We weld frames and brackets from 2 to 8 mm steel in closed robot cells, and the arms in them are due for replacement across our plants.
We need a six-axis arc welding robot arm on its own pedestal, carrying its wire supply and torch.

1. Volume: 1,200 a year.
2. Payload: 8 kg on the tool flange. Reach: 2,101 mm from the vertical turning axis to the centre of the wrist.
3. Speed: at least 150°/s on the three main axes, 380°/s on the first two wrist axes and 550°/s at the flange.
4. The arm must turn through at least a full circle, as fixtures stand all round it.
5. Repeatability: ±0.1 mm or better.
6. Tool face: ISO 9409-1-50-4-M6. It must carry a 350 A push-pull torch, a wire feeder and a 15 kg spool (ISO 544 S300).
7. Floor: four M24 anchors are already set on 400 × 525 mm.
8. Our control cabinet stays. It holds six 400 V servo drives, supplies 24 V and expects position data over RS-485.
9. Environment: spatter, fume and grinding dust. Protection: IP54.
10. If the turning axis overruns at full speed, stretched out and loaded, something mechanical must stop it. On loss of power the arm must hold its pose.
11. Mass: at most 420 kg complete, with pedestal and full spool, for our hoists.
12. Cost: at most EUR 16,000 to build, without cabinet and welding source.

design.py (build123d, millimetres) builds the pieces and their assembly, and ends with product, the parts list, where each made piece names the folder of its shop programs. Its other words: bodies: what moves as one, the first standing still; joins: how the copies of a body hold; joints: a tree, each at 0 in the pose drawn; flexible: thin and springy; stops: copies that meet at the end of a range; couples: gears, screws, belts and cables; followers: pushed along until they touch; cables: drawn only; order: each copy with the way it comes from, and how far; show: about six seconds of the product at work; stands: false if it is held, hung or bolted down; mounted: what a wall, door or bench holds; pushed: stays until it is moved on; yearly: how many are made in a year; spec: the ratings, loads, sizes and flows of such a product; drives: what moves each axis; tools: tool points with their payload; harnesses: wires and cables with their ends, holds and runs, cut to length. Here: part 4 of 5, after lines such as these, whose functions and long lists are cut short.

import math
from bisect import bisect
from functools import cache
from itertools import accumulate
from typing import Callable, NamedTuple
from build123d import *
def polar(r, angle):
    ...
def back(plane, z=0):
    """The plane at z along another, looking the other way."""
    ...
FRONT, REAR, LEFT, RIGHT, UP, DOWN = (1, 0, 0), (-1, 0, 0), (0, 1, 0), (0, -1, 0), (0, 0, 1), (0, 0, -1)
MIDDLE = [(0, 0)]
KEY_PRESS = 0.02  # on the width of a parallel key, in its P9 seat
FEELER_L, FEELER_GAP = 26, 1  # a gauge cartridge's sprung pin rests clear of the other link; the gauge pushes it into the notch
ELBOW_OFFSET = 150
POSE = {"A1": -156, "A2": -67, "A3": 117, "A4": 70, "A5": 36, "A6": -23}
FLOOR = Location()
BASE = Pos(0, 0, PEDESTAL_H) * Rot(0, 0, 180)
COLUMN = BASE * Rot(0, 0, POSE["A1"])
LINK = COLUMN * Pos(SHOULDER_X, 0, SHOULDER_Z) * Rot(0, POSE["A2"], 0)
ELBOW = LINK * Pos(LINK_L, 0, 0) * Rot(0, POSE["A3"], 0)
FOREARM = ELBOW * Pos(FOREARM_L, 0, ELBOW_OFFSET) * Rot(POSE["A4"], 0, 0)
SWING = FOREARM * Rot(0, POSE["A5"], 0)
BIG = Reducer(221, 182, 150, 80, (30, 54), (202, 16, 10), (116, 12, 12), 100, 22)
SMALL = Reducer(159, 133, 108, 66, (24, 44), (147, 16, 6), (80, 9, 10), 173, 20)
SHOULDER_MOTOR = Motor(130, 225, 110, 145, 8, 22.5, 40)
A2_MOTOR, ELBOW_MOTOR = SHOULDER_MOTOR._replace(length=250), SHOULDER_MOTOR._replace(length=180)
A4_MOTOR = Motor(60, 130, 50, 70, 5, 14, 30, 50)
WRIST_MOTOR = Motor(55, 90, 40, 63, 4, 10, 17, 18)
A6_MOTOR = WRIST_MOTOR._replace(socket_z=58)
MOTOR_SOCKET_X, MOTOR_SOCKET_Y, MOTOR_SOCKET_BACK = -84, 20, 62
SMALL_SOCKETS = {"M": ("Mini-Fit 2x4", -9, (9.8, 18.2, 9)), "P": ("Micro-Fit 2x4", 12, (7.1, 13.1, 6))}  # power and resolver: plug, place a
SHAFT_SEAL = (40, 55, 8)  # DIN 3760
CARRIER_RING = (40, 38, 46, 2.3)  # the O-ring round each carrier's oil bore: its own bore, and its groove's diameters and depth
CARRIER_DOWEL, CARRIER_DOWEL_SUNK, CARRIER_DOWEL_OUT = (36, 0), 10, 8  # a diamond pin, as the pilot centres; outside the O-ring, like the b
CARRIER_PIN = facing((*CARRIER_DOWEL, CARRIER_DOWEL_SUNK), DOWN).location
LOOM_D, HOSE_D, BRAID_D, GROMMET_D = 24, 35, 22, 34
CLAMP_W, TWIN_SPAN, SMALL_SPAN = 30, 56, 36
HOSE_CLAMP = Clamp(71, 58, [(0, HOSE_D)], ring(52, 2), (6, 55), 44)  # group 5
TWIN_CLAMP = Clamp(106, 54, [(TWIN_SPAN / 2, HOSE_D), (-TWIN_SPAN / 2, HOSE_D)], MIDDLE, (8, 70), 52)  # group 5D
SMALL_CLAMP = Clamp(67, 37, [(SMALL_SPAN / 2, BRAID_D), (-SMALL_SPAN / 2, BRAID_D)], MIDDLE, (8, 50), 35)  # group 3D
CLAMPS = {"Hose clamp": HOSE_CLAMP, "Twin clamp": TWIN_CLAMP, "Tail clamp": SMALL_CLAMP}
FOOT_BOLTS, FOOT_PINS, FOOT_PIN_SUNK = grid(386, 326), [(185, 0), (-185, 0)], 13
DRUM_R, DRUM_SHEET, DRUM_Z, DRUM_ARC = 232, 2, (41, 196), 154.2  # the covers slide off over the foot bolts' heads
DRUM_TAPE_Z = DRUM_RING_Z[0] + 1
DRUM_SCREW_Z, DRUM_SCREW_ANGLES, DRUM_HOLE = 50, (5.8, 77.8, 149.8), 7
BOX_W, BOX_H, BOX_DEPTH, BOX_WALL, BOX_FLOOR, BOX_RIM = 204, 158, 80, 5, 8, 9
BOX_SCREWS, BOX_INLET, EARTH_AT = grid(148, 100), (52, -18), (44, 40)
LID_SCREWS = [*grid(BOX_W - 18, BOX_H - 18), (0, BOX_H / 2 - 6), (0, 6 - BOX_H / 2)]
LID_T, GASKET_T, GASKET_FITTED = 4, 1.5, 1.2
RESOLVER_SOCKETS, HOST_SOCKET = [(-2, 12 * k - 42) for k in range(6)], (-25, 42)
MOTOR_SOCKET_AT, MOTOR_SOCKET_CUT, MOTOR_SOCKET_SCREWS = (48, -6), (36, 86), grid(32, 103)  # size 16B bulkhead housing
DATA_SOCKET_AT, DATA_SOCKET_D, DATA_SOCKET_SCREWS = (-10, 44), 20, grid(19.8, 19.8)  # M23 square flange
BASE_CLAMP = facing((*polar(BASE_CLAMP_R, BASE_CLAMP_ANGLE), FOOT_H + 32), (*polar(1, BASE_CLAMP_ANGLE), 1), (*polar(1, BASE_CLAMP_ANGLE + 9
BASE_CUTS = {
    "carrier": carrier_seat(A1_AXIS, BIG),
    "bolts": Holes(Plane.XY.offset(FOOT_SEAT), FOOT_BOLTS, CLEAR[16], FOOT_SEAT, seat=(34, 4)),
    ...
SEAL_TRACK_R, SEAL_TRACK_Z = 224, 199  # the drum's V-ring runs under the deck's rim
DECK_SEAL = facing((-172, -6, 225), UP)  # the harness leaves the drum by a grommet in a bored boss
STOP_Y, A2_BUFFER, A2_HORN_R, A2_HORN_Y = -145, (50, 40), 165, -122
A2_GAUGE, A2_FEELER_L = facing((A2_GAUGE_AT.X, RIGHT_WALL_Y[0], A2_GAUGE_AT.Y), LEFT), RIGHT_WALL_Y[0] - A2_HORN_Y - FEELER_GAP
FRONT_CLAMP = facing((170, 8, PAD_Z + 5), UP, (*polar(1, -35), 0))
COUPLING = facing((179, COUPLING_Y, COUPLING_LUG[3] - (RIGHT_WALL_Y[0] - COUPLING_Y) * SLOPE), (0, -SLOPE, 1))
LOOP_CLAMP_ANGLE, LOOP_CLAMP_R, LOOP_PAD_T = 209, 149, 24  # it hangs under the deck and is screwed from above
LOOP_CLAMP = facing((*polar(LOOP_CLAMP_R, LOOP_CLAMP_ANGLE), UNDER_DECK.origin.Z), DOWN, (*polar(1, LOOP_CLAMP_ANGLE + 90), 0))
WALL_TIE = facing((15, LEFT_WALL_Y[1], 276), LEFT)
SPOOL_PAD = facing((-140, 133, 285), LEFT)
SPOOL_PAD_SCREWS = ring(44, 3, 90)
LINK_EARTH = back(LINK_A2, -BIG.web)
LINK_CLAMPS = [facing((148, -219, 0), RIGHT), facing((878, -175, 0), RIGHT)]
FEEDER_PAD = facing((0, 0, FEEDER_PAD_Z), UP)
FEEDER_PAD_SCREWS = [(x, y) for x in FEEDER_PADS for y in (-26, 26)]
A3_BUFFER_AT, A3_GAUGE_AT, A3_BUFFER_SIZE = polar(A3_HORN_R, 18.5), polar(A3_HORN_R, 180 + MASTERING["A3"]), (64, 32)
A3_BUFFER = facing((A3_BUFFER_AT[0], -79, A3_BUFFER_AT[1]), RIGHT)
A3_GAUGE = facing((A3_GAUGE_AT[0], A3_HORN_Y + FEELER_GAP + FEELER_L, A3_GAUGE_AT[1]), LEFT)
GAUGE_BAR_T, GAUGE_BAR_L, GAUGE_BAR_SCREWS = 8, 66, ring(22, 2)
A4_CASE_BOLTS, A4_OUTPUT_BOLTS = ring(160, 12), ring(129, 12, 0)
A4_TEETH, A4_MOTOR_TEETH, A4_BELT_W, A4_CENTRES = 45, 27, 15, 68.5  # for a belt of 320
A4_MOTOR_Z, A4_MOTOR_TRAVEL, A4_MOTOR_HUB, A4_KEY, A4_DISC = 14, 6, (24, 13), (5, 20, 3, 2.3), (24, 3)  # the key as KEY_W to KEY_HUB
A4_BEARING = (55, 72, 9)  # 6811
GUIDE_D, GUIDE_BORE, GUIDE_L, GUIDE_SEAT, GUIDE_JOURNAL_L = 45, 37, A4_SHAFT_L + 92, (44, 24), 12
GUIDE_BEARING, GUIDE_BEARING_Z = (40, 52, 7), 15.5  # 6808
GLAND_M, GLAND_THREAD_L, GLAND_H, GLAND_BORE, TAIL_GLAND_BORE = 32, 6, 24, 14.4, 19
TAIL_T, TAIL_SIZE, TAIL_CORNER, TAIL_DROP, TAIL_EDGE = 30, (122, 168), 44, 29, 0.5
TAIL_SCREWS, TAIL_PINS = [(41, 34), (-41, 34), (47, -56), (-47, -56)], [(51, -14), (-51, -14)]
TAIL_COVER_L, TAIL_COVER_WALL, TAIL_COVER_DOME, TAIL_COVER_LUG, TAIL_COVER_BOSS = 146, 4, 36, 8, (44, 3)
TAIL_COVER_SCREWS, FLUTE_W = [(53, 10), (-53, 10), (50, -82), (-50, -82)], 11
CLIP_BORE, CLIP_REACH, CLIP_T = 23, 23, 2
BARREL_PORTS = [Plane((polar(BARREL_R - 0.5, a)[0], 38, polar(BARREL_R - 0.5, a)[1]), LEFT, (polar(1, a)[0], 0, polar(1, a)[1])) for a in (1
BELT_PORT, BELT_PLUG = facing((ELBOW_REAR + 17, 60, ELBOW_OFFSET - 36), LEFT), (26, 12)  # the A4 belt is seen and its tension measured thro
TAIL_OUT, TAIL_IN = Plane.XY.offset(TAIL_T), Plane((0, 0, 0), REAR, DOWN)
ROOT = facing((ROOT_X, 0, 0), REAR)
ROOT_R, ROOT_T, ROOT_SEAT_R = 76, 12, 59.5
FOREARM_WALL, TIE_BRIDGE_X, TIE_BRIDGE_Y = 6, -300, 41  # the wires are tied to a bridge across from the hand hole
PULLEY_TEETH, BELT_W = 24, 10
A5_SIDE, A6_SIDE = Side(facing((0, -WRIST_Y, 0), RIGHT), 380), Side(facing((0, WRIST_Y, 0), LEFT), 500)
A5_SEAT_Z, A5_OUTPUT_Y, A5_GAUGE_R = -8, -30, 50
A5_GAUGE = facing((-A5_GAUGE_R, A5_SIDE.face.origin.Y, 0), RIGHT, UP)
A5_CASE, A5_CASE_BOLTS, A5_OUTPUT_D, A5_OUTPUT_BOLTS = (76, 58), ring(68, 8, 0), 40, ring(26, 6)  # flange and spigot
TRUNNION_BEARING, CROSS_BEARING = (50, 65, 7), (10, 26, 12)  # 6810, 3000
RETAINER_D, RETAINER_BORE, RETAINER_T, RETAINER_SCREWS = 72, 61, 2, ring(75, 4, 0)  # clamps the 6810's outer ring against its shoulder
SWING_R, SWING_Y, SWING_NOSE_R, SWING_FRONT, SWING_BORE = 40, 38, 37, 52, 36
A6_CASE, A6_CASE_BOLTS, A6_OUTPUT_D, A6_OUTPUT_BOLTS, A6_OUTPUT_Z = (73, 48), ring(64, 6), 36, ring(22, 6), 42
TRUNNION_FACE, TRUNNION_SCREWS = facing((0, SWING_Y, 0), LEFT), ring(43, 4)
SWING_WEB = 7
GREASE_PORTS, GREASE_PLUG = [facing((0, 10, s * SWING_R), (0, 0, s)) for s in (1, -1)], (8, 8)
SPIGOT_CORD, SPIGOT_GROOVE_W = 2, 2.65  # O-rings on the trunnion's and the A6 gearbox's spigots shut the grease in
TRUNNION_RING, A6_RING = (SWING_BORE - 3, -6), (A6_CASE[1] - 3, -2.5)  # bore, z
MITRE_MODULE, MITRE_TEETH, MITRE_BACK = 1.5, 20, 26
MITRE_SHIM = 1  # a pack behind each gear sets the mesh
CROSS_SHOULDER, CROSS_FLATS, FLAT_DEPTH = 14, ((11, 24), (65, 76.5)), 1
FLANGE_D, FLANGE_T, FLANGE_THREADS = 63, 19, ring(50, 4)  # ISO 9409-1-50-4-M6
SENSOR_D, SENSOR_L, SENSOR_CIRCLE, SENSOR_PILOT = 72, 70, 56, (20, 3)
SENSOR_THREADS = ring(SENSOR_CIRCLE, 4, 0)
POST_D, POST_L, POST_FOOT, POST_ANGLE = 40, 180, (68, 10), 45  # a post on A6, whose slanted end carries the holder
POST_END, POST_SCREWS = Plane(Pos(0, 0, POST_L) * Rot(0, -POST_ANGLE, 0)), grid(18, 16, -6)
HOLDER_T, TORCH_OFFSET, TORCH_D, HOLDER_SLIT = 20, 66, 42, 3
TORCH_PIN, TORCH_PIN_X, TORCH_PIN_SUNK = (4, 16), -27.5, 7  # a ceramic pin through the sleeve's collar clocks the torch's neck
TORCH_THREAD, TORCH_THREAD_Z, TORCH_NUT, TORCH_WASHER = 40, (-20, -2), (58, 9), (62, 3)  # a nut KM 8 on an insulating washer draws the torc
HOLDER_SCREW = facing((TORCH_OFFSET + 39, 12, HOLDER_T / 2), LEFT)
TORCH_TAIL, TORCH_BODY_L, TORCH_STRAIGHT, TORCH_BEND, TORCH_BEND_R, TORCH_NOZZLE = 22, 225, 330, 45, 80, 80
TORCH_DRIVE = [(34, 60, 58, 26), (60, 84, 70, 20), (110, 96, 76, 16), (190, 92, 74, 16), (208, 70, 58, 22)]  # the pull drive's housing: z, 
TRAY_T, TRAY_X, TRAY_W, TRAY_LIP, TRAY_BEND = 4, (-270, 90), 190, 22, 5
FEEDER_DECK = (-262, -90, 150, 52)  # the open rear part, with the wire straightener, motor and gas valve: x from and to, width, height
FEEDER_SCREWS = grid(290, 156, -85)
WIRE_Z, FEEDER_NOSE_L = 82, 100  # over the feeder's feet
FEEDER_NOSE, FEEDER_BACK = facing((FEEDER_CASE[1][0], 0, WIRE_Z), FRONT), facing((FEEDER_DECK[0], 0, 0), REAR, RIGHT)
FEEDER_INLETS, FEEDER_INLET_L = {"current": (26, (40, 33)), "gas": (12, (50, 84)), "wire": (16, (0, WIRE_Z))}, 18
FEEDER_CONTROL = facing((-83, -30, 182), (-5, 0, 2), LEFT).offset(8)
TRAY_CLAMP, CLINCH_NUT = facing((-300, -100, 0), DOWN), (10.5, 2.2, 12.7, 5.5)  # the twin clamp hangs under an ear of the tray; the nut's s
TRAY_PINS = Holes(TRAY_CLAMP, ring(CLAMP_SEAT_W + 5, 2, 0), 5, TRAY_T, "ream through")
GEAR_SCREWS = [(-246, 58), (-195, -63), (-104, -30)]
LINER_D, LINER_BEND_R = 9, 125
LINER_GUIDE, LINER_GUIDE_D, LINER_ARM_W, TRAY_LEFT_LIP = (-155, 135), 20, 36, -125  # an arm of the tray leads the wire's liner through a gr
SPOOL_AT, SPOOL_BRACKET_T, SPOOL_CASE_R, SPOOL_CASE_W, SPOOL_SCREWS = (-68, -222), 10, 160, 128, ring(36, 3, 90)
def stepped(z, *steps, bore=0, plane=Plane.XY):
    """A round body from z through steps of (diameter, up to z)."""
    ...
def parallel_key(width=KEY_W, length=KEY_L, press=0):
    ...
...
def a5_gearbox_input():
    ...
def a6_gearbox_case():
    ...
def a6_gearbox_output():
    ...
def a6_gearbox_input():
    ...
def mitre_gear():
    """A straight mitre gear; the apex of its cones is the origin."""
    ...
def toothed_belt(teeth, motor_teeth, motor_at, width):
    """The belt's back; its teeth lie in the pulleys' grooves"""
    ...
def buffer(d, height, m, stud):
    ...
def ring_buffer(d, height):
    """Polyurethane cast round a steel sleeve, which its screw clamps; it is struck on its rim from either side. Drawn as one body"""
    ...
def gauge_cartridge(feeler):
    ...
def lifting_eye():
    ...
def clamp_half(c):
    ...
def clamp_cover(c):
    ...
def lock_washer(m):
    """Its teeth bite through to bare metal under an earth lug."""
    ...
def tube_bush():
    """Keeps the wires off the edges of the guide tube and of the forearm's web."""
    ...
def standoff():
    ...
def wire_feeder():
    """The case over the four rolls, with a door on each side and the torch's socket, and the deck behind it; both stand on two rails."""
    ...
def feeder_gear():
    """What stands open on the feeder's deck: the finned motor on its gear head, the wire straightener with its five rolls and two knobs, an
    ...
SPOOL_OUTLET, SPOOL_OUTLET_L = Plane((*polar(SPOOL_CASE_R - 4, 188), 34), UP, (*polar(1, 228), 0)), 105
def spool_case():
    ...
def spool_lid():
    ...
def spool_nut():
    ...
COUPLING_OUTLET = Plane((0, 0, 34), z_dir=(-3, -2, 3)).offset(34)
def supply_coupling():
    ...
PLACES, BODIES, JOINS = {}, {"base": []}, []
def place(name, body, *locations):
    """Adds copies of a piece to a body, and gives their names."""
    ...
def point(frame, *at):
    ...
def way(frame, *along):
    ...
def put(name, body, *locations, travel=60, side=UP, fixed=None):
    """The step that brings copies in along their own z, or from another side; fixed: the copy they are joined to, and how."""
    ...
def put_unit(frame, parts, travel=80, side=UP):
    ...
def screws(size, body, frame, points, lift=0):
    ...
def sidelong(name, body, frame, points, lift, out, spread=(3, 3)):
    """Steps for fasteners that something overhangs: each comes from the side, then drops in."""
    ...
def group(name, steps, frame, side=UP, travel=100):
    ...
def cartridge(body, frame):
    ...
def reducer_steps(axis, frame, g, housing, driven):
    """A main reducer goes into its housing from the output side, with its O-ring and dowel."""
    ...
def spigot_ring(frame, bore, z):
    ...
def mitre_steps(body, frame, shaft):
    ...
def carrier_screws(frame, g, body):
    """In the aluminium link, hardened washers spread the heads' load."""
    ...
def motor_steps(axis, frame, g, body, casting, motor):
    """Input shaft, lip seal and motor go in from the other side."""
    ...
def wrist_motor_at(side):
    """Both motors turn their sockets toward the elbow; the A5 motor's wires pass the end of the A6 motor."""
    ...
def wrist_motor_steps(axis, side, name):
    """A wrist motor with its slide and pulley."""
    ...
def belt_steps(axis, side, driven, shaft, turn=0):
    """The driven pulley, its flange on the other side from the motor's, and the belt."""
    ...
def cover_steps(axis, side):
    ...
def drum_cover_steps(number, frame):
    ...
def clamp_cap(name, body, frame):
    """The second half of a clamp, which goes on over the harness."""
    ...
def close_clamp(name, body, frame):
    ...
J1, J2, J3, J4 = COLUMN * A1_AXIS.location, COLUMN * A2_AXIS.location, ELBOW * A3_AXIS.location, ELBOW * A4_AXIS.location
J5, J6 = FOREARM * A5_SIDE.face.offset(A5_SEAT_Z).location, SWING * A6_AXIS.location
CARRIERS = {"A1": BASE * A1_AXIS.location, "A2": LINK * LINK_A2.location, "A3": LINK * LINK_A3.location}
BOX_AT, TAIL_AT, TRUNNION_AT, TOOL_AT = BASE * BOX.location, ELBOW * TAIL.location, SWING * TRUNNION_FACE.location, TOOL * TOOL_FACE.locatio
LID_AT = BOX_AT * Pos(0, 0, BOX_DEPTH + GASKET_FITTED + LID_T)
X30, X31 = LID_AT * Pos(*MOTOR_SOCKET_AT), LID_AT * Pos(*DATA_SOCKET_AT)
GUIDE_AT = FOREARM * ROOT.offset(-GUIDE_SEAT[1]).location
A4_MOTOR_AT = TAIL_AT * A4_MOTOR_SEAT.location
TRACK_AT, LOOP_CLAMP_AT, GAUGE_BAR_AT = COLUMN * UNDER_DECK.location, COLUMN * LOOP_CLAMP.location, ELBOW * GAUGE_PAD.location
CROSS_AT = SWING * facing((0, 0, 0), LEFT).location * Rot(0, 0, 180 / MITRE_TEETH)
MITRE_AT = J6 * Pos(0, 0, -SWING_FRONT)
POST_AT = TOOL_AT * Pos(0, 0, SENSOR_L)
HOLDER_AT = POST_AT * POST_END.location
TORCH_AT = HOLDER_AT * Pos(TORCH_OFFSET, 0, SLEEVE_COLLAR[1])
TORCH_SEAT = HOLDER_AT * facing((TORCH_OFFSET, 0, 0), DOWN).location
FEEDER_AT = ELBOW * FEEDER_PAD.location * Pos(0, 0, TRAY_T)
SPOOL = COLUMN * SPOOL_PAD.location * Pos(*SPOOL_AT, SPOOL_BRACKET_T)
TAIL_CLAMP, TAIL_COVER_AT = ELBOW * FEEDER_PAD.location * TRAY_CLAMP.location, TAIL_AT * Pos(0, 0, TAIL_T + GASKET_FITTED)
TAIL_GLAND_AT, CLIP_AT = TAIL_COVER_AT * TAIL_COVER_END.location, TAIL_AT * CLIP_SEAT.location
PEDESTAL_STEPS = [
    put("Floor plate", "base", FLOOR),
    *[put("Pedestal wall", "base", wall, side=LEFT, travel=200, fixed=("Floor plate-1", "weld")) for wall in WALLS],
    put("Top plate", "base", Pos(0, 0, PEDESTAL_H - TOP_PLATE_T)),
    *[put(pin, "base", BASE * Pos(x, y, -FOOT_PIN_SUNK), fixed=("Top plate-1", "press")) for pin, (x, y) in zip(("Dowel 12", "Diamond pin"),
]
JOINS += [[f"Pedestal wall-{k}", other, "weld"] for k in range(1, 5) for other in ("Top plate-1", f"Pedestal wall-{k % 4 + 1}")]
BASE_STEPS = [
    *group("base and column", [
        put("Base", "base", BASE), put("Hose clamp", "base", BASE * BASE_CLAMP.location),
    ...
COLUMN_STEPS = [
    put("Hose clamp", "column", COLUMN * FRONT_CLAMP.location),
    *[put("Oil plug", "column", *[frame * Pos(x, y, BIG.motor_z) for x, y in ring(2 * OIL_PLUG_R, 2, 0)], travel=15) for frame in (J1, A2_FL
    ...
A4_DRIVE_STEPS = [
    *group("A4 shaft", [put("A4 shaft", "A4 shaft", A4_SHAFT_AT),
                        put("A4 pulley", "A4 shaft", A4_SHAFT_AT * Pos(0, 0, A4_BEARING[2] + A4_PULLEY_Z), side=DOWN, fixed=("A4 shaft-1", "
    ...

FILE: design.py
ELBOW_STEPS = [
    *group("elbow", [
        put("Elbow housing", "elbow", ELBOW), *reducer_steps("A3", J3, SMALL, "elbow", "link"), *motor_steps("A3", J3, SMALL, "elbow", "Elbow housing-1", "Elbow motor"),
        *[put("Oil plug", "elbow", ELBOW * face.location, travel=15) for face in BARREL_PORTS], cartridge("elbow", ELBOW * A3_GAUGE.location),
        put("A3 buffer", "elbow", ELBOW * A3_BUFFER.location, travel=25), screws("M12x50", "elbow", ELBOW * A3_BUFFER.location, MIDDLE, A3_BUFFER_SIZE[1]),
        put_unit(J4, [("A4 gearbox case", "elbow"), ("A4 gearbox output", "forearm"), ("A4 gearbox input", "A4 shaft")], 30), screws("M5x30", "elbow", J4, A4_CASE_BOLTS, 18),
        put("Dowel 5", "elbow", *[TAIL_AT * Pos(x, y, -8) for x, y in TAIL_PINS], travel=15, fixed=("Elbow housing-1", "press")),
        *A4_DRIVE_STEPS], J3),
    *carrier_screws(CARRIERS["A3"], SMALL, "link"),
]
JOINS += [["A4 bearing inner-1", "A4 shaft-1", "press"], ["Guide bearing outer-1", "A4 motor plate-1", "press"]]

WRIST_STEPS = [
    *group("wrist", [
        put("Forearm", "forearm", FOREARM),
        *group("guide tube", [put("Guide tube", "forearm", GUIDE_AT, fixed=("Forearm-1", "press")), put("Tube bush", "forearm", GUIDE_AT, side=DOWN, travel=15, fixed=("Guide tube-1", "press"))], GUIDE_AT),
        put_unit(FOREARM * A6_SIDE.face.offset(-TRUNNION_BEARING[2]).location, [("Trunnion bearing outer", "forearm"), ("Trunnion bearing inner", "swing")], 20),
        put("Bearing retainer", "forearm", FOREARM * A6_SIDE.face.location, travel=20), screws("M3x10", "forearm", FOREARM * A6_SIDE.face.location, RETAINER_SCREWS, RETAINER_T),
        put("Swing housing", "swing", SWING, side=FRONT, travel=110),
        put_unit(J5, [("A5 gearbox case", "forearm"), ("A5 gearbox output", "swing"), ("A5 gearbox input", "A5 input")], 40), screws("M4x16", "forearm", J5, A5_CASE_BOLTS, 7),
        screws("M5x16", "swing", TRUNNION_AT, A5_OUTPUT_BOLTS, A5_OUTPUT_Y + SWING_WEB - SWING_Y), cartridge("forearm", FOREARM * A5_GAUGE.location),
        *group("cross shaft", [put("Trunnion", "swing", TRUNNION_AT), spigot_ring(TRUNNION_AT, *TRUNNION_RING),
                               put_unit(CROSS_AT * Pos(0, 0, MITRE_BACK), [("Cross bearing outer", "swing"), ("Cross bearing inner", "A6 cross shaft")], 20, DOWN),
                               put("Cross shaft", "A6 cross shaft", CROSS_AT, fixed=("Cross bearing inner-1", "press")), *mitre_steps("A6 cross shaft", CROSS_AT, "Cross shaft-1")], TRUNNION_AT, travel=50),
        screws("M3x30", "swing", TRUNNION_AT, TRUNNION_SCREWS, TRUNNION_L),
        *group("A6 gearbox", [put_unit(J6, [("A6 gearbox case", "swing"), ("A6 gearbox output", "flange"), ("A6 gearbox input", "A6 input")]), spigot_ring(J6, *A6_RING),
                              *mitre_steps("A6 input", MITRE_AT, "A6 gearbox input-1")], J6, travel=50),
        screws("M4x16", "swing", J6, A6_CASE_BOLTS, 7), *[put("Grease plug", "swing", SWING * face.location, travel=12) for face in GREASE_PORTS],
        put("Tool flange", "flange", TOOL_AT, travel=20), screws("M4x12", "flange", TOOL_AT, A6_OUTPUT_BOLTS, -10)], J4, travel=GUIDE_L),
    *sidelong("Screw M5x20", "forearm", FOREARM * back(ROOT, -ROOT_T).location, A4_OUTPUT_BOLTS, 0, 220),
    put("Gauge bar", "elbow", GAUGE_BAR_AT), put("Countersunk screw M6x20", "elbow", *[GAUGE_BAR_AT * Pos(x, y, GAUGE_BAR_T) for x, y in GAUGE_BAR_SCREWS], travel=22),
    cartridge("elbow", GAUGE_BAR_AT * Pos(GAUGE_BAR_L, 0, GAUGE_BAR_T)),
    # The wrist harness is drawn in and tied through the open windows; the motors follow, and are plugged through the hand hole.
    put("Wrist grommet", "elbow", TAIL_AT * Pos(0, 0, TAIL_T), travel=15),
    *wrist_motor_steps(5, A5_SIDE, "Wrist motor"), *belt_steps("A5", A5_SIDE, "A5 input", "A5 gearbox input-1"),
    *wrist_motor_steps(6, A6_SIDE, "A6 motor"), *belt_steps("A6", A6_SIDE, "A6 cross shaft", "Cross shaft-1", POSE["A5"] + 180 / MITRE_TEETH),
]
JOINS += [["Trunnion bearing outer-1", "Forearm-1", "press"], ["Cross bearing outer-1", "Trunnion-1", "press"]]

# Each reducer's output, and its dowel, stands turned with the link that it is bolted to.
for number, (axis, frame) in enumerate(CARRIERS.items()):
    PLACES[f"{axis} reducer carrier"] = [frame]
    PLACES["Diamond pin 8"][number] = frame * CARRIER_PIN
for axis, frame, turn in (("A4", J4, 1), ("A5", J5, -1), ("A6", J6, 1)):
    PLACES[f"{axis} gearbox output"] = [frame * Rot(0, 0, turn * POSE[axis])]

WELDING_STEPS = [
    *group("tray", [put("Feeder tray", "elbow", ELBOW * FEEDER_PAD.location), put("Liner grommet", "elbow", FEEDER_AT * Pos(*LINER_GUIDE), travel=20, fixed=("Feeder tray-1", "press")),
                    put("Clinch nut", "elbow", TAIL_CLAMP * back(Plane.XY, -TRAY_T).location, travel=10, fixed=("Feeder tray-1", "press")),
                    put("Dowel 5", "elbow", *[TAIL_CLAMP * Pos(x, y, -TRAY_T - 1) for x, y in TRAY_PINS.at], travel=15, fixed=("Feeder tray-1", "press")), put("Tail clamp", "elbow", TAIL_CLAMP)], FEEDER_AT),
    screws("M8x20", "elbow", FEEDER_AT, FEEDER_PAD_SCREWS),
    *group("feeder", [put("Wire feeder", "elbow", FEEDER_AT), put("Feeder gear", "elbow", FEEDER_AT, side=REAR, travel=180), screws("M5x16", "elbow", FEEDER_AT, GEAR_SCREWS, FEEDER_DECK[3] + 5)], FEEDER_AT),
    *sidelong("Screw M6x16", "elbow", ELBOW * back(FEEDER_PAD).location, FEEDER_SCREWS, 0, 18, (0, 3)),
    *group("spool holder", [put("Spool bracket", "column", COLUMN * SPOOL_PAD.location), put("Spool case", "column", SPOOL),
                            screws("M8x20", "column", SPOOL * Pos(0, 0, -SPOOL_BRACKET_T) * Rot(0, 180, 0), SPOOL_SCREWS)], SPOOL),
    screws("M10x25", "column", COLUMN * SPOOL_PAD.location, SPOOL_PAD_SCREWS, SPOOL_BRACKET_T),
    put("Wire spool", "column", SPOOL * Pos(0, 0, 14), travel=140), put("Spool lid", "column", SPOOL, travel=90), put("Spool nut", "column", SPOOL * Pos(0, 0, SPOOL_CASE_W), travel=20),
    put("Diamond pin 6", "flange", TOOL_AT * Pos(25, 0, -8), travel=15, fixed=("Tool flange-1", "press")),
    put("Collision sensor", "flange", TOOL_AT), screws("M6x16", "flange", TOOL_AT, FLANGE_THREADS, 8),
    put("Torch post", "flange", POST_AT), screws("M5x20", "flange", POST_AT, SENSOR_THREADS, POST_FOOT[1]),
    put("Torch holder", "flange", HOLDER_AT), screws("M5x25", "flange", HOLDER_AT, POST_SCREWS, HOLDER_T - 6),
    put("Torch pin", "flange", HOLDER_AT * Pos(TORCH_OFFSET + TORCH_PIN_X, 0, HOLDER_T - TORCH_PIN_SUNK), travel=15, fixed=("Torch holder-1", "glue")),  # with retaining compound
    *group("torch", [put_unit(TORCH_AT, [("Torch body", "flange"), ("Torch neck", "flange")]),
                     put("Torch sleeve", "flange", HOLDER_AT * Pos(TORCH_OFFSET, 0, HOLDER_T), side=DOWN, travel=70, fixed=("Torch body-1", "press"))], TORCH_AT),
    put("Torch washer", "flange", TORCH_SEAT, travel=50), put("Torch nut", "flange", TORCH_SEAT * Pos(0, 0, TORCH_WASHER[1]), travel=50),
    put("Washer M6", "flange", HOLDER_AT * HOLDER_SCREW.location, travel=10), screws("M6x25", "flange", HOLDER_AT * HOLDER_SCREW.location, MIDDLE, 1.6),
]
JOINS += [["Torch sleeve-1", "Torch holder-1", "clamp"]]

# The harnesses lie in the open clamps, which are shut over them.
CLOSING_STEPS = [
    put("Grommet", "base", BOX_AT * Pos(*BOX_INLET), travel=90, fixed=("Base-1", "press")),
    put("Deck seal", "column", COLUMN * DECK_SEAL.location, travel=25, fixed=("Column-1", "press")),
    put("Hose clamp", "column", LOOP_CLAMP_AT, travel=25), clamp_cap("Hose clamp", "column", LOOP_CLAMP_AT), put("Clamp plate", "column", LOOP_CLAMP_AT * Pos(0, 0, HOSE_CLAMP.height), travel=25),
    screws("M6x90", "column", COLUMN * back(LOOP_CLAMP, -LOOP_PAD_T).location, HOSE_CLAMP.holes),
    *close_clamp("Hose clamp", "base", BASE * BASE_CLAMP.location), *close_clamp("Hose clamp", "column", COLUMN * FRONT_CLAMP.location),
    *[step for face in LINK_CLAMPS for step in close_clamp("Twin clamp", "link", LINK * face.location)], *close_clamp("Tail clamp", "elbow", TAIL_CLAMP),
    # The six small plugs have been passed through the tail cover's hole; it slides home along their sleeve.
    put("Tail gasket", "elbow", TAIL_AT * TAIL_OUT.location, travel=TAIL_COVER_L), put("Tail cover", "elbow", TAIL_COVER_AT, travel=TAIL_COVER_L),
    put("Cover washer", "elbow", *[TAIL_COVER_AT * Pos(x, y, TAIL_COVER_LUG) for x, y in TAIL_COVER_SCREWS], travel=TAIL_COVER_L), screws("M4x20", "elbow", TAIL_COVER_AT, TAIL_COVER_SCREWS, TAIL_COVER_LUG + 0.5),
    put("Tail gland", "elbow", TAIL_GLAND_AT, travel=15), put("Cable clip", "elbow", CLIP_AT, travel=20), screws("M6x12", "elbow", CLIP_AT, MIDDLE, CLIP_T),
    *cover_steps("A5", A5_SIDE), *cover_steps("A6", A6_SIDE),
    put("Box gasket", "base", BOX_AT * Pos(0, 0, BOX_DEPTH), travel=20),
    *group("connector plate", [put("Connector plate", "base", LID_AT * Pos(0, 0, -LID_T)), put("Motor socket", "base", X30), screws("M4x8", "base", X30, MOTOR_SOCKET_SCREWS, 4),
                               put("Data socket", "base", X31), screws("M3x6", "base", X31, DATA_SOCKET_SCREWS, 2.5)], BOX_AT, travel=45),
    screws("M4x12", "base", LID_AT, LID_SCREWS),
    {"put": place("Drum tape", "base", BASE * Pos(0, 0, DRUM_TAPE_Z)), "in_place": "wound"},
    *drum_cover_steps(1, BASE * Rot(0, 0, DRUM_SCREW_ANGLES[1])), *drum_cover_steps(2, BASE * Rot(0, 0, -DRUM_SCREW_ANGLES[1])),
    *[put("Button screw M6x10", "base", BASE * holes.face.location * Pos(0, 0, DRUM_SHEET), travel=12) for holes in BASE_CUTS["cover"]],
    {"put": place("Drum seal", "base", BASE * Pos(0, 0, SEAL_TRACK_Z)), "in_place": "wound"},  # it waits round the base's middle, and is stretched over the covers' edge
    put("Motor plug", "base", X30 * Pos(0, 0, 26), travel=20, fixed=("Motor socket-1", "press")), put("Data plug", "base", X31 * Pos(0, 0, 20), travel=20, fixed=("Data socket-1", "press")),
]
JOINS += [["Drum tape-1", "Base-1", "glue"]]

# ---- Wiring. The cabinet, with its six servo drives and its safety board, stands apart and is left out.
# Rail              Source                        Load                                    Way
# 400 V, 3 phases   one drive for each axis       A1: 6.5 A, 20 A peak; 1.5 mm2           motor socket, six contacts an axis
#                                                 A2: 7.8 A, 23 A peak; 1.5 mm2
#                                                 A3: 3.5 A, 11 A peak; 1 mm2
#                                                 A4: 1.9 A, 5.7 A peak; 0.5 mm2
#                                                 A5, A6: 0.9 A, 2.7 A peak; 0.5 mm2
# 24 V, brakes      each drive's brake output     A1 to A3: 0.8 A; A4 to A6: 0.3 A        two of those six
# 24 V, logic       the cabinet's supply          resolver board, 0.15 A, fused 0.5 A     data socket, with RS-485
# 8 kHz, 1.4 V      resolver board, J1 to J6      six resolvers, 10 mA each               one screened cable an axis
# Welding           the welding source            feeder and torch, 350 A                 supply coupling and hose pack
# 24 V, inputs      the safety board              collision sensor, 20 mA                 hose pack, torch lead and hose, sensor lead
# Earth             the cabinet, and the cell     base, link arm, and each motor's case   motor socket; M8 screw on the rear wall
# Outside the castings each motor has one jacketed, screened cable, which its plug's gland seals, grips and earths. Only in the sealed drum are the jackets stripped, for the tight bends.
# Each resolver's screen has a pin of its own in every plug, and is earthed through the board's four standoffs.
# The stop button and the gate switch act on the safety board in two channels; it cuts the drives and the brakes' 24 V, so the brakes close.

PHASES = {"U": "brown", "V": "black", "W": "grey", "PE": "green-yellow"}
BRAKE = {"B+": "red", "B-": "blue"}
RESOLVER = {"EXC_P": "red", "EXC_N": "black", "SIN{}_P": "yellow", "SIN{}_N": "blue", "COS{}_P": "green", "COS{}_N": "white", "SCREEN": "grey"}
MOTOR_LOADS = {1: (1.5, 6.5, 0.8), 2: (1.5, 7.8, 0.8), 3: (1, 3.5, 0.8), 4: (0.5, 1.9, 0.3), 5: (0.5, 0.9, 0.3), 6: (0.5, 0.9, 0.3)}  # mm2, motor amps, brake amps
MOTOR_CABLE_D = {1.5: 9.5, 1: 8.5, 0.5: 7.2}  # by mm2
MINI_FIT_PINS = (1, 5, 2, 6, 4, 8)  # an empty pair of cavities parts the brake from the phases


def end(on, by, frame, at, out, **words):
    return {"on": on, "by": by, "at": point(frame, *at), "out": way(frame, *out), **words}


def inline(by, at, out, **words):
    """One half of a plug pair under the tail cover, between the two glands."""
    return {"body": "elbow", "by": by, "at": point(TAIL_AT, *at), "out": way(TAIL_AT, *out), "row": way(TAIL_AT, *FRONT), **words}


def hold(frame, at, along, **words):
    return {"at": point(frame, *at), "along": way(frame, *along), **words}


def clamped(copy, frame, y=0):
    return hold(frame, (0, y, CLAMPS[copy.split("-")[0]].height / 2), FRONT, by=copy, after=CLAMPED)


def led(frame, *points):
    return [point(frame, *at) for at in points]


def covered(cover, *via):
    return {"via": list(via), "cover": cover}


def motor_cores(axis):
    """Three phases, earth and brake pair of one axis, all insulated for the drive's voltage: net, number in the loom, size and colour, amps."""
    size, amps, brake = MOTOR_LOADS[axis]
    cores = [(net, size, colour, amps * (net != "PE")) for net, colour in PHASES.items()] + [(net, 0.25, colour, brake) for net, colour in BRAKE.items()]
    return [(net if net == "PE" else f"A{axis} {net}", k, f"{mm2} mm2 {colour}", load) for k, (net, mm2, colour, load) in enumerate(cores, 6 * axis - 5)]

def motor_wires(axis, plug):
    """The bare cores of a motor cable, from the end of its jacket to a plug."""
    return [[net, f"{plug}.{number}", f"jackets.{number}", f"{core} flex 600 V", load] for net, number, core, load in motor_cores(axis)]


def motor_cable(axis):
    size = MOTOR_LOADS[axis][0]
    return {"kind": f"4x{size}+2x0.25 screened PUR robot cable, 600 V", "d": MOTOR_CABLE_D[size], "from": "jackets", "to": f"XM{axis}",
            "cores": [[net, str(number), str(pin), core, load] for pin, (net, number, core, load) in zip(MINI_FIT_PINS if axis > 3 else range(1, 7), motor_cores(axis))]}


def wrist_cable(axis):
    cable = motor_cable(axis)
    return cable | {"from": f"XM{axis}", "to": f"M{axis}", "cores": [[net, pin, pin, core, load] for net, _, pin, core, load in cable["cores"]]}


def small_motor_ends(prefix, axis, copy, frame, m, **words):
    mouths = {kind: (by, frame * socket_mouth(m, across).location) for kind, (by, across, _) in SMALL_SOCKETS.items()}
    return {f"{prefix}{kind}{axis}": end(copy, by, mouth, (0, 0, 0), UP, row=way(mouth, *LEFT), keyed=NUMBERED, **words) for kind, (by, mouth) in mouths.items()}


def resolver_cable(axis, start, first, finish, last=1):
    return {"kind": "6x0.14 screened robot cable, twisted pairs", "d": 4.5, "from": start, "to": finish,
            "cores": [[net.format(axis), str(first + k), str(last + k), colour, 0.01] for k, (net, colour) in enumerate(RESOLVER.items())]}


def motor_ends(axis, copy, joint, g, m):
    mouth = g.motor_z + m.length - MOTOR_SOCKET_BACK
    return {f"XM{axis}": end(copy, "M23 6", joint, (MOTOR_SOCKET_X, MOTOR_SOCKET_Y, mouth), DOWN), f"XP{axis}": end(copy, "M17 12", joint, (MOTOR_SOCKET_X, -MOTOR_SOCKET_Y, mouth), DOWN)}


def hose_holds(side):
    y, tail_y = side * TWIN_SPAN / 2, side * SMALL_SPAN / 2
    return {"lower": clamped("Twin clamp-1", LINK * LINK_CLAMPS[0].location, y), "upper": clamped("Twin clamp-2", LINK * LINK_CLAMPS[1].location, y), "tail": clamped("Tail clamp-1", TAIL_CLAMP, tail_y),
            "fan": hold(TAIL_CLAMP, (-CLAMP_W, tail_y, SMALL_CLAMP.height / 2), REAR)}


CONDUIT, CUFF, WIRED, CLAMPED = "conduit 26", "conduit 27", "Screw M6x25-1", "Screw M8x50-1"
WRIST_PLUGS = {"XM5": ("Mini-Fit 2x4", (11, -2, 108)), "XM6": ("Mini-Fit 2x4", (-11, -2, 108)), "XP56": ("Micro-Fit 2x7", (0, 11, 108))}
NUMBERED = "axis number on both halves"
ARM_HARNESS = {
    "name": "Arm", "after": WIRED,
    "ends": {
        # Its contacts are crimped and latch into the insert
        "X30": end("Motor socket-1", "spring", X30, (0, 0, -LID_T - 2), DOWN, pins={str(k + 1): point(X30, 5 * (k % 6) - 12.5, 12 * (k // 6) - 30, -LID_T - 2) for k in range(36)} | {"PE": point(X30, 0, 39, -LID_T - 2), "PE2": point(X30, 0, -39, -LID_T - 2)}),
        "earth": end("Screw M6x20-1", "ring M6", BOX_AT, (*EARTH_AT, BOX_FLOOR + 1.1), RIGHT, row=way(BOX_AT, *UP)),
        "link earth": end("Screw M6x12-1", "ring M6", LINK * LINK_EARTH.location, (0, 0, 1.6), FRONT, row=way(LINK, *RIGHT)),
        "jackets": hold(COLUMN * DECK_SEAL.location, (0, 0, -28), UP, by="strip", body="column"),
        **{f"J{axis}": {"board": "Resolver board-1", "ref": f"J{axis}", "keyed": "axis number on plug and board"} for axis in MOTOR_LOADS},
        **motor_ends(1, "Main motor-1", J1, BIG, SHOULDER_MOTOR), **motor_ends(2, "A2 motor-1", J2, BIG, A2_MOTOR), **motor_ends(3, "Elbow motor-1", J3, SMALL, ELBOW_MOTOR),
        **small_motor_ends("X", 4, "A4 motor-1", A4_MOTOR_AT, A4_MOTOR),
        **{name: inline(by, at, UP, mates=f"Wrist.{name}", keyed=NUMBERED) for name, (by, at) in WRIST_PLUGS.items()},
    },
    "holds": {
        "box": hold(BOX_AT, (*BOX_INLET, 12), UP), "base": clamped("Hose clamp-1", BASE * BASE_CLAMP.location), "loop": clamped("Hose clamp-3", LOOP_CLAMP_AT),
        "base cuff": hold(BASE, (*polar(194, 258), 52), (*polar(1, 348), -0.15)), "loop cuff": hold(BASE, (*polar(138, 134), 160), (*polar(1, 44), 0)),
        "A1": hold(COLUMN * DECK_SEAL.location, (0, 0, -4), UP, by="Deck seal-1", after=CLAMPED),
        "deck": hold(COLUMN * WALL_TIE.location, (0, 0, -32), FRONT, tie="Column-1"), "A2": hold(COLUMN, (62, 92, 276), (0.97, -0.25, 0)),
        "front": clamped("Hose clamp-2", COLUMN * FRONT_CLAMP.location),
        **hose_holds(1), "A3": hold(CLIP_AT, (0, CLIP_REACH, CLIP_BORE / 2 + CLIP_T), REAR, by="Cable clip-1", after="Cable clip-1"),
        "cover": hold(TAIL_GLAND_AT, (0, 0, GLAND_H - 8), DOWN, by="Tail gland-1", after="Tail gland-1"),
    },
    "runs": [
        ["X30", 165, *led(BOX_AT, (22, 22, 55), (15, -5, 40)), "box"], ["X30", 190, *led(BOX_AT, (75, 20, 55), (75, -15, 35)), "earth"],  # long enough to hold the plate aside
        *[[f"J{axis}", 135, *led(BOX_AT, (18, (y + BOX_INLET[1]) / 2, 62)), "box"] for axis, (_, y) in enumerate(RESOLVER_SOCKETS, 1)],
        covered("sleeve", "box", 285, *led(BASE, (-205, 52, 116), (-154, 18, 98), (-160, -62, 76)), "base"),
        # The A1 loop rolls in the drum, its lower strand outside and its upper inside, under the trailing stop; a cuff of conduit at each end keeps it from kinking at the clamps.
        covered(CUFF, "base", 120, "base cuff"), covered(CUFF, "loop cuff", 198, "loop"),
        covered("spiral", "base cuff", 775, *led(BASE, *[(*polar(r, a), z) for r, a, z in ((205, 290, 44), (205, 316, 54), (172, 332, 92), *[(130, a, 135) for a in range(308, 150, -24)])]), "loop cuff"),
        covered("sleeve", "loop", 100, "jackets"), ["jackets", 24, "A1"], covered("sleeve", "A1", 270, *led(COLUMN, (-145, 35, 280), (-70, 88, 284)), "deck", 48, "A2", 140, "front"),
        ["A1", 165, "XM1"], ["A1", 175, "XP1"], ["A2", 300, "XM2"], ["A2", 335, "XP2"], ["A3", 133, "XM3"], ["A3", 135, "XP3"],
        covered(CONDUIT, "front", 750, *led(COLUMN, (255, -80, 268), (235, -205, 310), (170, -258, 420), (158, -252, 545)), "lower", 737, "upper"),
        ["link earth", 175, *led(LINK, (50, -200, 0), (85, -240, 20)), "lower"],
        # Both hoses leave the link over the A3 axis and lie along the elbow housing to its tail; the A3 motor's cables turn back there.
        # They are braided here, and bow forward by the slack that the whole travel of A3 takes
        covered("braid", "upper", 790, *led(ELBOW, (30, -210, 0), (70, -205, 155), (-20, -155, 280), (-170, -125, 240)), "tail", CLAMP_W, "fan"),
        covered("conduit 17", "fan", 420, *led(ELBOW, (-375, -110, 150), (-335, -90, 70), (-240, -55, 32)), "A3"),
        covered("sleeve", "fan", 230, *led(ELBOW, (-380, -90, 188), (-375, -25, 160)), "cover"),
        ["cover", 132, "XM4"], ["cover", 135, "XP4"], ["cover", 79, "XM5"], ["cover", 79, "XM6"], ["cover", 84, "XP56"],
    ],
    "wires": [["PE", "X30.PE", "earth.1", "4 mm2 green-yellow flex", 0], ["PE", "X30.PE2", "link earth.1", "2.5 mm2 green-yellow flex", 0],
              *[wire for axis in MOTOR_LOADS for wire in motor_wires(axis, "X30")]],
    "cables": [*[motor_cable(axis) for axis in MOTOR_LOADS], *[resolver_cable(axis, f"J{axis}", 1, f"XP{axis}") for axis in (1, 2, 3, 4)], resolver_cable(5, "J5", 1, "XP56"), resolver_cable(6, "J6", 1, "XP56", 8)],
}
# The gland on the A4 axis grips and seals the four wrist cables; they twist only ahead of it, along the guide tube, whose bore they fill by a ninth.
WRIST_HARNESS = {
    "name": "Wrist", "after": "Gauge bar-1",
    "ends": {
        **{name: inline(by, at, DOWN, mates=f"Arm.{name}", keyed=NUMBERED, after=WIRED) for name, (by, at) in WRIST_PLUGS.items()},
        **small_motor_ends("", 5, "Wrist motor-1", wrist_motor_at(A5_SIDE), WRIST_MOTOR, after="Pulley-4"), **small_motor_ends("", 6, "A6 motor-1", wrist_motor_at(A6_SIDE), A6_MOTOR),
    },
    "holds": {"gland": hold(TAIL_AT, (0, 0, TAIL_T + GLAND_H - 8), DOWN, by="Wrist grommet-1", after=WIRED), "bridge": hold(FOREARM, (TIE_BRIDGE_X, TIE_BRIDGE_Y - 25.5, 0), FRONT, tie="Forearm-1")},
    "runs": [["XM5", 53, "gland"], ["XM6", 53, "gland"], ["XP56", 56, "gland"], ["gland", 798, *led(ELBOW, *[(x, 0, ELBOW_OFFSET) for x in (0, 205, 265)]), "bridge"],
             ["bridge", 165, *led(FOREARM, (-255, -12, 6), (-215, -39, 9)), "M5"], ["bridge", 160, *led(FOREARM, (-255, -12, -8), (-215, -39, -12)), "P5"], ["bridge", 76, "M6"], ["bridge", 79, "P6"]],
    "cables": [wrist_cable(5), wrist_cable(6), resolver_cable(5, "XP56", 1, "P5"), resolver_cable(6, "XP56", 8, "P6")],
}
DATA_CORES = {"+24V": "red", "GND": "blue", "BUS_A": "white", "BUS_B": "brown"}
DATA_HARNESS = {
    "name": "Data", "after": WIRED,
    "ends": {"J7": {"board": "Resolver board-1", "ref": "J7"}, "X31": end("Data socket-1", "solder", X31, (0, 0, -LID_T - 2), DOWN, row=way(X31, *FRONT), pitch=3)},
    "holds": {}, "runs": [covered("twisted", "J7", 190, *led(BOX_AT, (-62, 15, 52), (-45, -18, 55), (-20, 10, 52)), "X31")],
    "wires": [[net, f"J7.{k}", f"X31.{k}", f"0.25 mm2 {colour} flex", 0.15] for k, (net, colour) in enumerate(DATA_CORES.items(), 1)],
}
FEEDER_REAR, FEEDER_FRONT = FEEDER_AT * FEEDER_BACK.offset(FEEDER_INLET_L).location, FEEDER_AT * Pos(FEEDER_NOSE.origin)
# The welding source's own hose, which plugs into the coupling on the column, is left out with the source.
WELDING_HARNESS = {
    "name": "Hose pack", "after": WIRED,
    "ends": {"coupling": end("Supply coupling-1", "mould", COLUMN * COUPLING.location * COUPLING_OUTLET.location, (0, 0, 0), UP),
             "current": end("Wire feeder-1", "screw", FEEDER_REAR, FEEDER_INLETS["current"][1], UP), "gas": end("Feeder gear-1", "fitting", FEEDER_REAR, FEEDER_INLETS["gas"][1], UP),
             "control": end("Wire feeder-1", "M17 8", FEEDER_AT * FEEDER_CONTROL.location, (0, 0, 0), UP)},
    "holds": hose_holds(-1),
    "runs": [covered(CONDUIT, "coupling", 500, *led(COLUMN, (122, -208, 330), (165, -275, 430), (200, -258, 555)), "lower", 737, "upper"),
             covered("braid", "upper", 770, *led(ELBOW, (70, -215, 10), (110, -200, 150), (10, -125, 240), (-170, -80, 205)), "tail", CLAMP_W, "fan"),
             ["fan", 200, *led(ELBOW, (-380, -58, 232)), "current"], ["fan", 235, *led(ELBOW, (-385, -62, 260)), "gas"], ["fan", 470, *led(ELBOW, (-395, -55, 290), (-340, -42, 420), (-240, -34, 462)), "control"]],
    "wires": [["WELD", "coupling.1", "current.1", "70 mm2 black flex", 270]],  # welding cable H01N2-D: 350 A for 60 % of the time
    "cables": [{"kind": "PU hose", "d": 6, "from": "coupling", "to": "gas"}, {"kind": "8x0.5 robot cable", "d": 7, "from": "coupling", "to": "control", "amps": 3}],
}
# The torch's own hose: current, gas, the wire's liner and the cores of the pull drive and the collision sensor lie loose in a conduit, so that they can twist round each other.
TORCH_HOSE = {
    "name": "Torch hose", "after": WIRED, "holds": {},
    "ends": {"feeder": end("Wire feeder-1", "mould", FEEDER_FRONT, (FEEDER_NOSE_L, 0, 0), FRONT), "torch": end("Torch body-1", "mould", TORCH_AT, (0, 0, -TORCH_TAIL), DOWN)},
    "runs": [covered("conduit 23", "feeder", 1405, *led(ELBOW, (480, -15, 345), (700, 20, 450), (920, 230, 540), (1080, 380, 430), (1160, 320, 260)), "torch")],
    "cables": [{"kind": kind, "d": d, "from": "feeder", "to": "torch"} for kind, d in (("1x70 welding robot cable", 13), ("black PU hose", 6), ("black PA hose with wire liner", 7), ("8x0.25 robot cable", 5.5))],
}
TORCH_LEAD = {
    "name": "Torch lead", "after": WIRED, "holds": {}, "cables": [{"kind": "3x0.5 cable", "d": 6, "from": "hose", "to": "feeder", "amps": 0.02}],
    "ends": {"hose": end("Wire feeder-1", "mould", FEEDER_FRONT * Rot(45, 0, 0), (92, 0, 18), (1, 0, 1)), "feeder": end("Wire feeder-1", "M12 3", FEEDER_FRONT, (0, -70, 70), FRONT)},
    "runs": [["hose", 240, *led(FEEDER_FRONT, (150, -55, 65), (115, -85, 100)), "feeder"]],
}
SENSOR_LEAD = {
    "name": "Sensor lead", "after": WIRED, "holds": {}, "cables": [{"kind": "3x0.25 robot cable", "d": 3.5, "from": "sensor", "to": "torch", "amps": 0.02}],
    "ends": {"sensor": end("Collision sensor-1", "mould", POST_AT, (-SENSOR_D / 2, 0, -40), REAR), "torch": end("Torch body-1", "M8 3", TORCH_AT, (-TORCH_DRIVE[2][1] / 2, 0, TORCH_DRIVE[2][0]), REAR)},
    "runs": [["sensor", 325, "torch"]],
}


def cabinet_lead(name, plug, by, at, kind, d, reach):
    """A connecting cable, from its plug down to the floor, where it goes on to the cabinet."""
    x, y, z = at
    return {"name": f"{name} lead", "holds": {}, "cables": [{"kind": kind, "d": d, "from": "plug", "to": "floor"}],
            "ends": {"plug": end(f"{name} socket-1", by, FLOOR, at, FRONT, drawn=plug), "floor": {"by": "open", "at": [reach - 40, y + 330, d / 2 + 1], "out": RIGHT}},
            "runs": [["plug", 600, [reach, y, z - 90], [reach - 15, y + 60, 70], "floor"]]}


HARNESSES = [ARM_HARNESS, WRIST_HARNESS, DATA_HARNESS, WELDING_HARNESS, TORCH_HOSE, TORCH_LEAD, SENSOR_LEAD,
             cabinet_lead("Motor", "Motor plug-1", "heavy-duty 36", point(X30, 0, 18, 98), "37x1.5 screened cable", 23, 530), cabinet_lead("Data", "Data plug-1", "M23 6", point(X31, 0, 0, 78), "4x0.5 screened cable", 9, 520)]

# The liner takes the welding wire from the spool in one wide arc to the grommet on the tray, and from there in one round turn into the feeder.
# The arc hangs free: its points on the link only shape it
SPOOL_NOZZLE = SPOOL * SPOOL_OUTLET.offset(SPOOL_OUTLET_L).location
LINER_TURN = FEEDER_AT * Pos(FEEDER_DECK[0] - FEEDER_INLET_L, 0, WIRE_Z + LINER_BEND_R) * Plane.XZ.location
WIRE_LINERS = [{"d": LINER_D, "finish": "black rubber", "through": [
    ["column", point(SPOOL_NOZZLE, 0, 0, 0), way(SPOOL_NOZZLE, *UP)], ["column", point(COLUMN, -555, 170, 960), way(COLUMN, 0.2, 0, 1)],
    ["link", point(COLUMN, -207, 170, 1312), way(COLUMN, 0.87, 0, 0.5)], ["link", point(COLUMN, 200, 155, 1480), way(COLUMN, 0.94, -0.06, 0.34)],
    ["elbow", point(FEEDER_AT, *LINER_GUIDE, 0), way(FEEDER_AT, *UP)],
    *[["elbow", point(LINER_TURN, *polar(LINER_BEND_R, a), -y), way(LINER_TURN, *polar(1, a + 90), drift)] for a, y, drift in ((0, 120, 0.15), (90, 75, 0.28), (180, 22, 0.22), (270, 0, 0))]]}]


def copies(name, piece):
    return [location * piece for location in PLACES[name]]


if __name__ == "__main__":
    assembly = Compound(children=[
        *copies("Floor plate", make_floor_plate()),  # Floor plate
        *copies("Pedestal wall", make_pedestal_wall()),  # Pedestal wall
        *copies("Top plate", make_top_plate()),  # Top plate
        *copies("Dowel 12", dowel(12, 24)),  # Dowel 12
        *copies("Diamond pin", diamond_pin(12, 24, FOOT_PIN_SUNK, 0.03)),  # Diamond pin
        *copies("Base", make_base()),  # Base
        *copies("Hose clamp", clamp_half(HOSE_CLAMP)),  # Hose clamp
        *copies("Screw M6x55", cap_screw(6, 55)),  # Screw M6x55
        *copies("Clamp plate", make_clamp_plate()),  # Clamp plate
        *copies("Screw M6x90", cap_screw(6, 90)),  # Screw M6x90
        *copies("O-ring 40", o_ring(CARRIER_RING[0])),  # O-ring 40
        *copies("Grommet", stepped(-18, (GROMMET_D + 0.4, 0), (GROMMET_D + 6, 4), bore=LOOM_D)),  # Grommet
        *copies("Deck seal", deck_seal()),  # Deck seal
        *copies("Column", make_column()),  # Column
        *copies("A1 buffer", crush_buffer()),  # A1 buffer
        *copies("Stop block", make_stop_block()),  # Stop block
        *copies("Stop keeper", make_stop_keeper()),  # Stop keeper
        *copies("Screw M6x30", cap_screw(6, 30)),  # Screw M6x30
        *copies("Motor flange", make_motor_flange()),  # Motor flange
        *copies("A1 reducer case", reducer_case(BIG)),  # A1 reducer case
        *copies("A1 reducer carrier", reducer_carrier(BIG)),  # A1 reducer carrier
        *copies("A1 reducer input", reducer_input(BIG)),  # A1 reducer input
        *copies("O-ring 177", o_ring(o_ring_bore(BIG))),  # O-ring 177
        *copies("Diamond pin 8", diamond_pin(8, CARRIER_DOWEL_SUNK + CARRIER_DOWEL_OUT, CARRIER_DOWEL_SUNK, 0.025)),  # Diamond pin 8
        *copies("Screw M10x40", cap_screw(10, 40)),  # Screw M10x40
        *copies("A2 reducer case", reducer_case(BIG)),  # A2 reducer case
        *copies("A2 reducer carrier", reducer_carrier(BIG)),  # A2 reducer carrier
        *copies("A2 reducer input", reducer_input(BIG)),  # A2 reducer input
        *copies("Screw M12x40", cap_screw(12, 40)),  # Screw M12x40
        *copies("Washer M16", stepped(0, (30, 3), bore=17)),  # Washer M16
        *copies("Screw M16x40", cap_screw(16, 40)),  # Screw M16x40
        *copies("Connector box", make_connector_box()),  # Connector box
        *copies("Screw M6x16", cap_screw(6, 16)),  # Screw M6x16
        *copies("Lock washer M6", lock_washer(6)),  # Lock washer M6
        *copies("Lock washer M8", lock_washer(8)),  # Lock washer M8
        *copies("Screw M6x12", cap_screw(6, 12)),  # Screw M6x12
        *copies("Screw M8x16", cap_screw(8, 16)),  # Screw M8x16
        *copies("Standoff", standoff()),  # Standoff
        *copies("Resolver board", make_resolver_board()),  # Resolver board
        *copies("Screw M3x6", cap_screw(3, 6)),  # Screw M3x6
        *copies("Screw M6x35", cap_screw(6, 35)),  # Screw M6x35
        *copies("Oil plug", grub(18, 10, 8)),  # Oil plug
        *copies("Input shaft", make_input_shaft()),  # Input shaft
        *copies("Shaft cap", shaft_cap()),  # Shaft cap
        *copies("Shaft seal", lip_seal(*SHAFT_SEAL)),  # Shaft seal
        *copies("Main motor", motor_case(SHOULDER_MOTOR)),  # Main motor
        *copies("Main motor rotor", motor_rotor(SHOULDER_MOTOR)),  # Main motor rotor
        *copies("A2 motor", motor_case(A2_MOTOR)),  # A2 motor
        *copies("A2 motor rotor", motor_rotor(A2_MOTOR)),  # A2 motor rotor
        *copies("Conical washer M8", stepped(0, (13, 1.4), bore=8.4)),  # Conical washer M8
        *copies("Screw M8x25", cap_screw(8, 25)),  # Screw M8x25
        *copies("A2 buffer", buffer(*A2_BUFFER, 10, 15)),  # A2 buffer
        *copies("Gauge cartridge", gauge_cartridge(FEELER_L)),  # Gauge cartridge
        *copies("Long cartridge", gauge_cartridge(A2_FEELER_L)),  # Long cartridge
        *copies("Lifting eye", lifting_eye()),  # Lifting eye
        *copies("Set screw M12x12", grub(12, 12, 6)),  # Set screw M12x12
        *copies("Supply coupling", supply_coupling()),  # Supply coupling
        *copies("Link arm", make_link_arm()),  # Link arm
        *copies("Washer M12", stepped(0, (24, 2.5), bore=13)),  # Washer M12
        *copies("Washer M10", stepped(0, (20, 2), bore=10.5)),  # Washer M10
        *copies("Twin clamp", clamp_half(TWIN_CLAMP)),  # Twin clamp
        *copies("Clamp cover", clamp_cover(TWIN_CLAMP)),  # Clamp cover
        *copies("Tail clamp", clamp_half(SMALL_CLAMP)),  # Tail clamp
        *copies("Tail clamp cover", clamp_cover(SMALL_CLAMP)),  # Tail clamp cover
        *copies("Screw M8x50", cap_screw(8, 50)),  # Screw M8x50
        *copies("Screw M8x70", cap_screw(8, 70)),  # Screw M8x70
        *copies("Elbow housing", make_elbow_housing()),  # Elbow housing
        *copies("A3 reducer case", reducer_case(SMALL)),  # A3 reducer case
        *copies("A3 reducer carrier", reducer_carrier(SMALL)),  # A3 reducer carrier
        *copies("A3 reducer input", reducer_input(SMALL)),  # A3 reducer input
        *copies("O-ring 128", o_ring(o_ring_bore(SMALL))),  # O-ring 128
        *copies("Elbow motor", motor_case(ELBOW_MOTOR)),  # Elbow motor
        *copies("Elbow motor rotor", motor_rotor(ELBOW_MOTOR)),  # Elbow motor rotor
        *copies("Screw M8x30", cap_screw(8, 30)),  # Screw M8x30
        *copies("A3 buffer", ring_buffer(*A3_BUFFER_SIZE)),  # A3 buffer
        *copies("Screw M12x50", cap_screw(12, 50)),  # Screw M12x50
        *copies("A4 gearbox case", a4_gearbox_case()),  # A4 gearbox case
        *copies("A4 gearbox output", a4_gearbox_output()),  # A4 gearbox output
        *copies("A4 gearbox input", a4_gearbox_input()),  # A4 gearbox input
        *copies("Screw M5x30", cap_screw(5, 30)),  # Screw M5x30
        *copies("A4 shaft", make_a4_shaft()),  # A4 shaft
        *copies("A4 pulley", make_a4_pulley()),  # A4 pulley
        *copies("A4 bearing inner", bearing_ring(A4_BEARING, inner=True)),  # A4 bearing inner
        *copies("A4 bearing outer", bearing_ring(A4_BEARING, inner=False)),  # A4 bearing outer
        *copies("Dowel 5", dowel(5, 16)),  # Dowel 5
        *copies("A4 motor plate", make_a4_motor_plate()),  # A4 motor plate
        *copies("Guide bearing outer", bearing_ring(GUIDE_BEARING, inner=False)),  # Guide bearing outer
        *copies("Guide bearing inner", bearing_ring(GUIDE_BEARING, inner=True)),  # Guide bearing inner
        *copies("Snap ring", snap_ring()),  # Snap ring
        *copies("Wave spring", wave_spring()),  # Wave spring
        *copies("Belt plug", grub(*BELT_PLUG, 12)),  # Belt plug
        *copies("A4 motor", motor_case(A4_MOTOR)),  # A4 motor
        *copies("A4 motor rotor", motor_rotor(A4_MOTOR)),  # A4 motor rotor
        *copies("Nut bar", make_nut_bar()),  # Nut bar
        *copies("Key 5", parallel_key(*A4_KEY[:2], KEY_PRESS)),  # Key 5
        *copies("A4 motor pulley", make_a4_motor_pulley()),  # A4 motor pulley
        *copies("Pulley disc", make_pulley_disc()),  # Pulley disc
        *copies("A4 belt", toothed_belt(A4_TEETH, A4_MOTOR_TEETH, (0, -A4_CENTRES), A4_BELT_W)),  # A4 belt
        *copies("Tail gasket", make_tail_gasket()),  # Tail gasket
        *copies("Tail cover", make_tail_cover()),  # Tail cover
        *copies("Screw M5x45", cap_screw(5, 45)),  # Screw M5x45
        *copies("Tail gland", cable_gland(TAIL_GLAND_BORE)),  # Tail gland
        *copies("Cable clip", cable_clip()),  # Cable clip
        *copies("Clinch nut", stepped(-CLINCH_NUT[1], (CLINCH_NUT[0] + 0.04, 0), CLINCH_NUT[2:], bore=8)),  # Clinch nut
        *copies("Screw M10x35", cap_screw(10, 35)),  # Screw M10x35
        *copies("Forearm", make_forearm()),  # Forearm
        *copies("Guide tube", make_guide_tube()),  # Guide tube
        *copies("Wrist grommet", cable_gland(GLAND_BORE)),  # Wrist grommet
        *copies("Tube bush", tube_bush()),  # Tube bush
        *copies("Trunnion bearing outer", bearing_ring(TRUNNION_BEARING, inner=False)),  # Trunnion bearing outer
        *copies("Trunnion bearing inner", bearing_ring(TRUNNION_BEARING, inner=True)),  # Trunnion bearing inner
        *copies("Bearing retainer", make_bearing_retainer()),  # Bearing retainer
        *copies("Screw M3x10", cap_screw(3, 10)),  # Screw M3x10
        *copies("Swing housing", make_swing_housing()),  # Swing housing
        *copies("A5 gearbox case", a5_gearbox_case()),  # A5 gearbox case
        *copies("A5 gearbox output", a5_gearbox_output()),  # A5 gearbox output
        *copies("A5 gearbox input", a5_gearbox_input()),  # A5 gearbox input
        *copies("Screw M4x12", cap_screw(4, 12)),  # Screw M4x12
        *copies("Screw M5x16", cap_screw(5, 16)),  # Screw M5x16
        *copies("Trunnion", make_trunnion()),  # Trunnion
        *copies("Cross bearing outer", bearing_ring(CROSS_BEARING, inner=False)),  # Cross bearing outer
        *copies("Cross bearing inner", bearing_ring(CROSS_BEARING, inner=True)),  # Cross bearing inner
        *copies("Cross shaft", make_cross_shaft()),  # Cross shaft
        *copies("Key 3", parallel_key(press=KEY_PRESS)),  # Key 3
        *copies("Mitre gear", mitre_gear()),  # Mitre gear
        *copies("Gear shim", stepped(0, (CROSS_SHOULDER, MITRE_SHIM), bore=CROSS_BEARING[0] + 0.1)),  # Gear shim
        *copies("Grease plug", grub(*GREASE_PLUG, 4)),  # Grease plug
        *copies("O-ring 33", o_ring(TRUNNION_RING[0], SPIGOT_CORD)),  # O-ring 33
        *copies("O-ring 45", o_ring(A6_RING[0], SPIGOT_CORD)),  # O-ring 45
        *copies("Set screw M4x5", grub(4, 5, 2)),  # Set screw M4x5
        *copies("Screw M3x30", cap_screw(3, 30)),  # Screw M3x30
        *copies("A6 gearbox case", a6_gearbox_case()),  # A6 gearbox case
        *copies("A6 gearbox output", a6_gearbox_output()),  # A6 gearbox output
        *copies("A6 gearbox input", a6_gearbox_input()),  # A6 gearbox input
        *copies("Screw M4x16", cap_screw(4, 16)),  # Screw M4x16
        *copies("Tool flange", make_tool_flange()),  # Tool flange
        *copies("Wrist motor", motor_case(WRIST_MOTOR)),  # Wrist motor
        *copies("Wrist motor rotor", motor_rotor(WRIST_MOTOR)),  # Wrist motor rotor
        *copies("A6 motor", motor_case(A6_MOTOR)),  # A6 motor
        *copies("A6 motor rotor", motor_rotor(A6_MOTOR)),  # A6 motor rotor
        *copies("Motor slide", make_motor_slide()),  # Motor slide
        *copies("Countersunk screw M4x10", countersunk_screw(4, 10, 2.5)),  # Countersunk screw M4x10
        *copies("Pulley", make_pulley()),  # Pulley
        *copies("Set screw M4x10", grub(4, 10, 2)),  # Set screw M4x10
        *copies("Conical washer", stepped(0, (9, 1), bore=4.3)),  # Conical washer
        *copies("A5 belt", toothed_belt(PULLEY_TEETH, PULLEY_TEETH, (A5_SIDE.motor_x, 0), BELT_W)),  # A5 belt
        *copies("A6 belt", toothed_belt(PULLEY_TEETH, PULLEY_TEETH, (A6_SIDE.motor_x, 0), BELT_W)),  # A6 belt
        *copies("Screw M5x20", cap_screw(5, 20)),  # Screw M5x20
        *copies("Gauge bar", make_gauge_bar()),  # Gauge bar
        *copies("Countersunk screw M6x20", countersunk_screw(6, 20, 4)),  # Countersunk screw M6x20
        *copies("Feeder tray", make_feeder_tray()),  # Feeder tray
        *copies("Screw M8x20", cap_screw(8, 20)),  # Screw M8x20
        *copies("Wire feeder", wire_feeder()),  # Wire feeder
        *copies("Feeder gear", feeder_gear()),  # Feeder gear
        *copies("Screw M6x20", cap_screw(6, 20)),  # Screw M6x20

        *copies("Liner grommet", stepped(-TRAY_T - 8, (LINER_GUIDE_D + 0.4, 0), (LINER_GUIDE_D + 7, 8), bore=LINER_D + 4)),  # Liner grommet
        *copies("Spool bracket", make_spool_bracket()),  # Spool bracket
        *copies("Spool case", spool_case()),  # Spool case
        *copies("Screw M10x25", cap_screw(10, 25)),  # Screw M10x25
        *copies("Wire spool", stepped(0, (300, 4), (280, 96), (300, 100), bore=52)),  # Wire spool
        *copies("Spool lid", spool_lid()),  # Spool lid
        *copies("Spool nut", spool_nut()),  # Spool nut
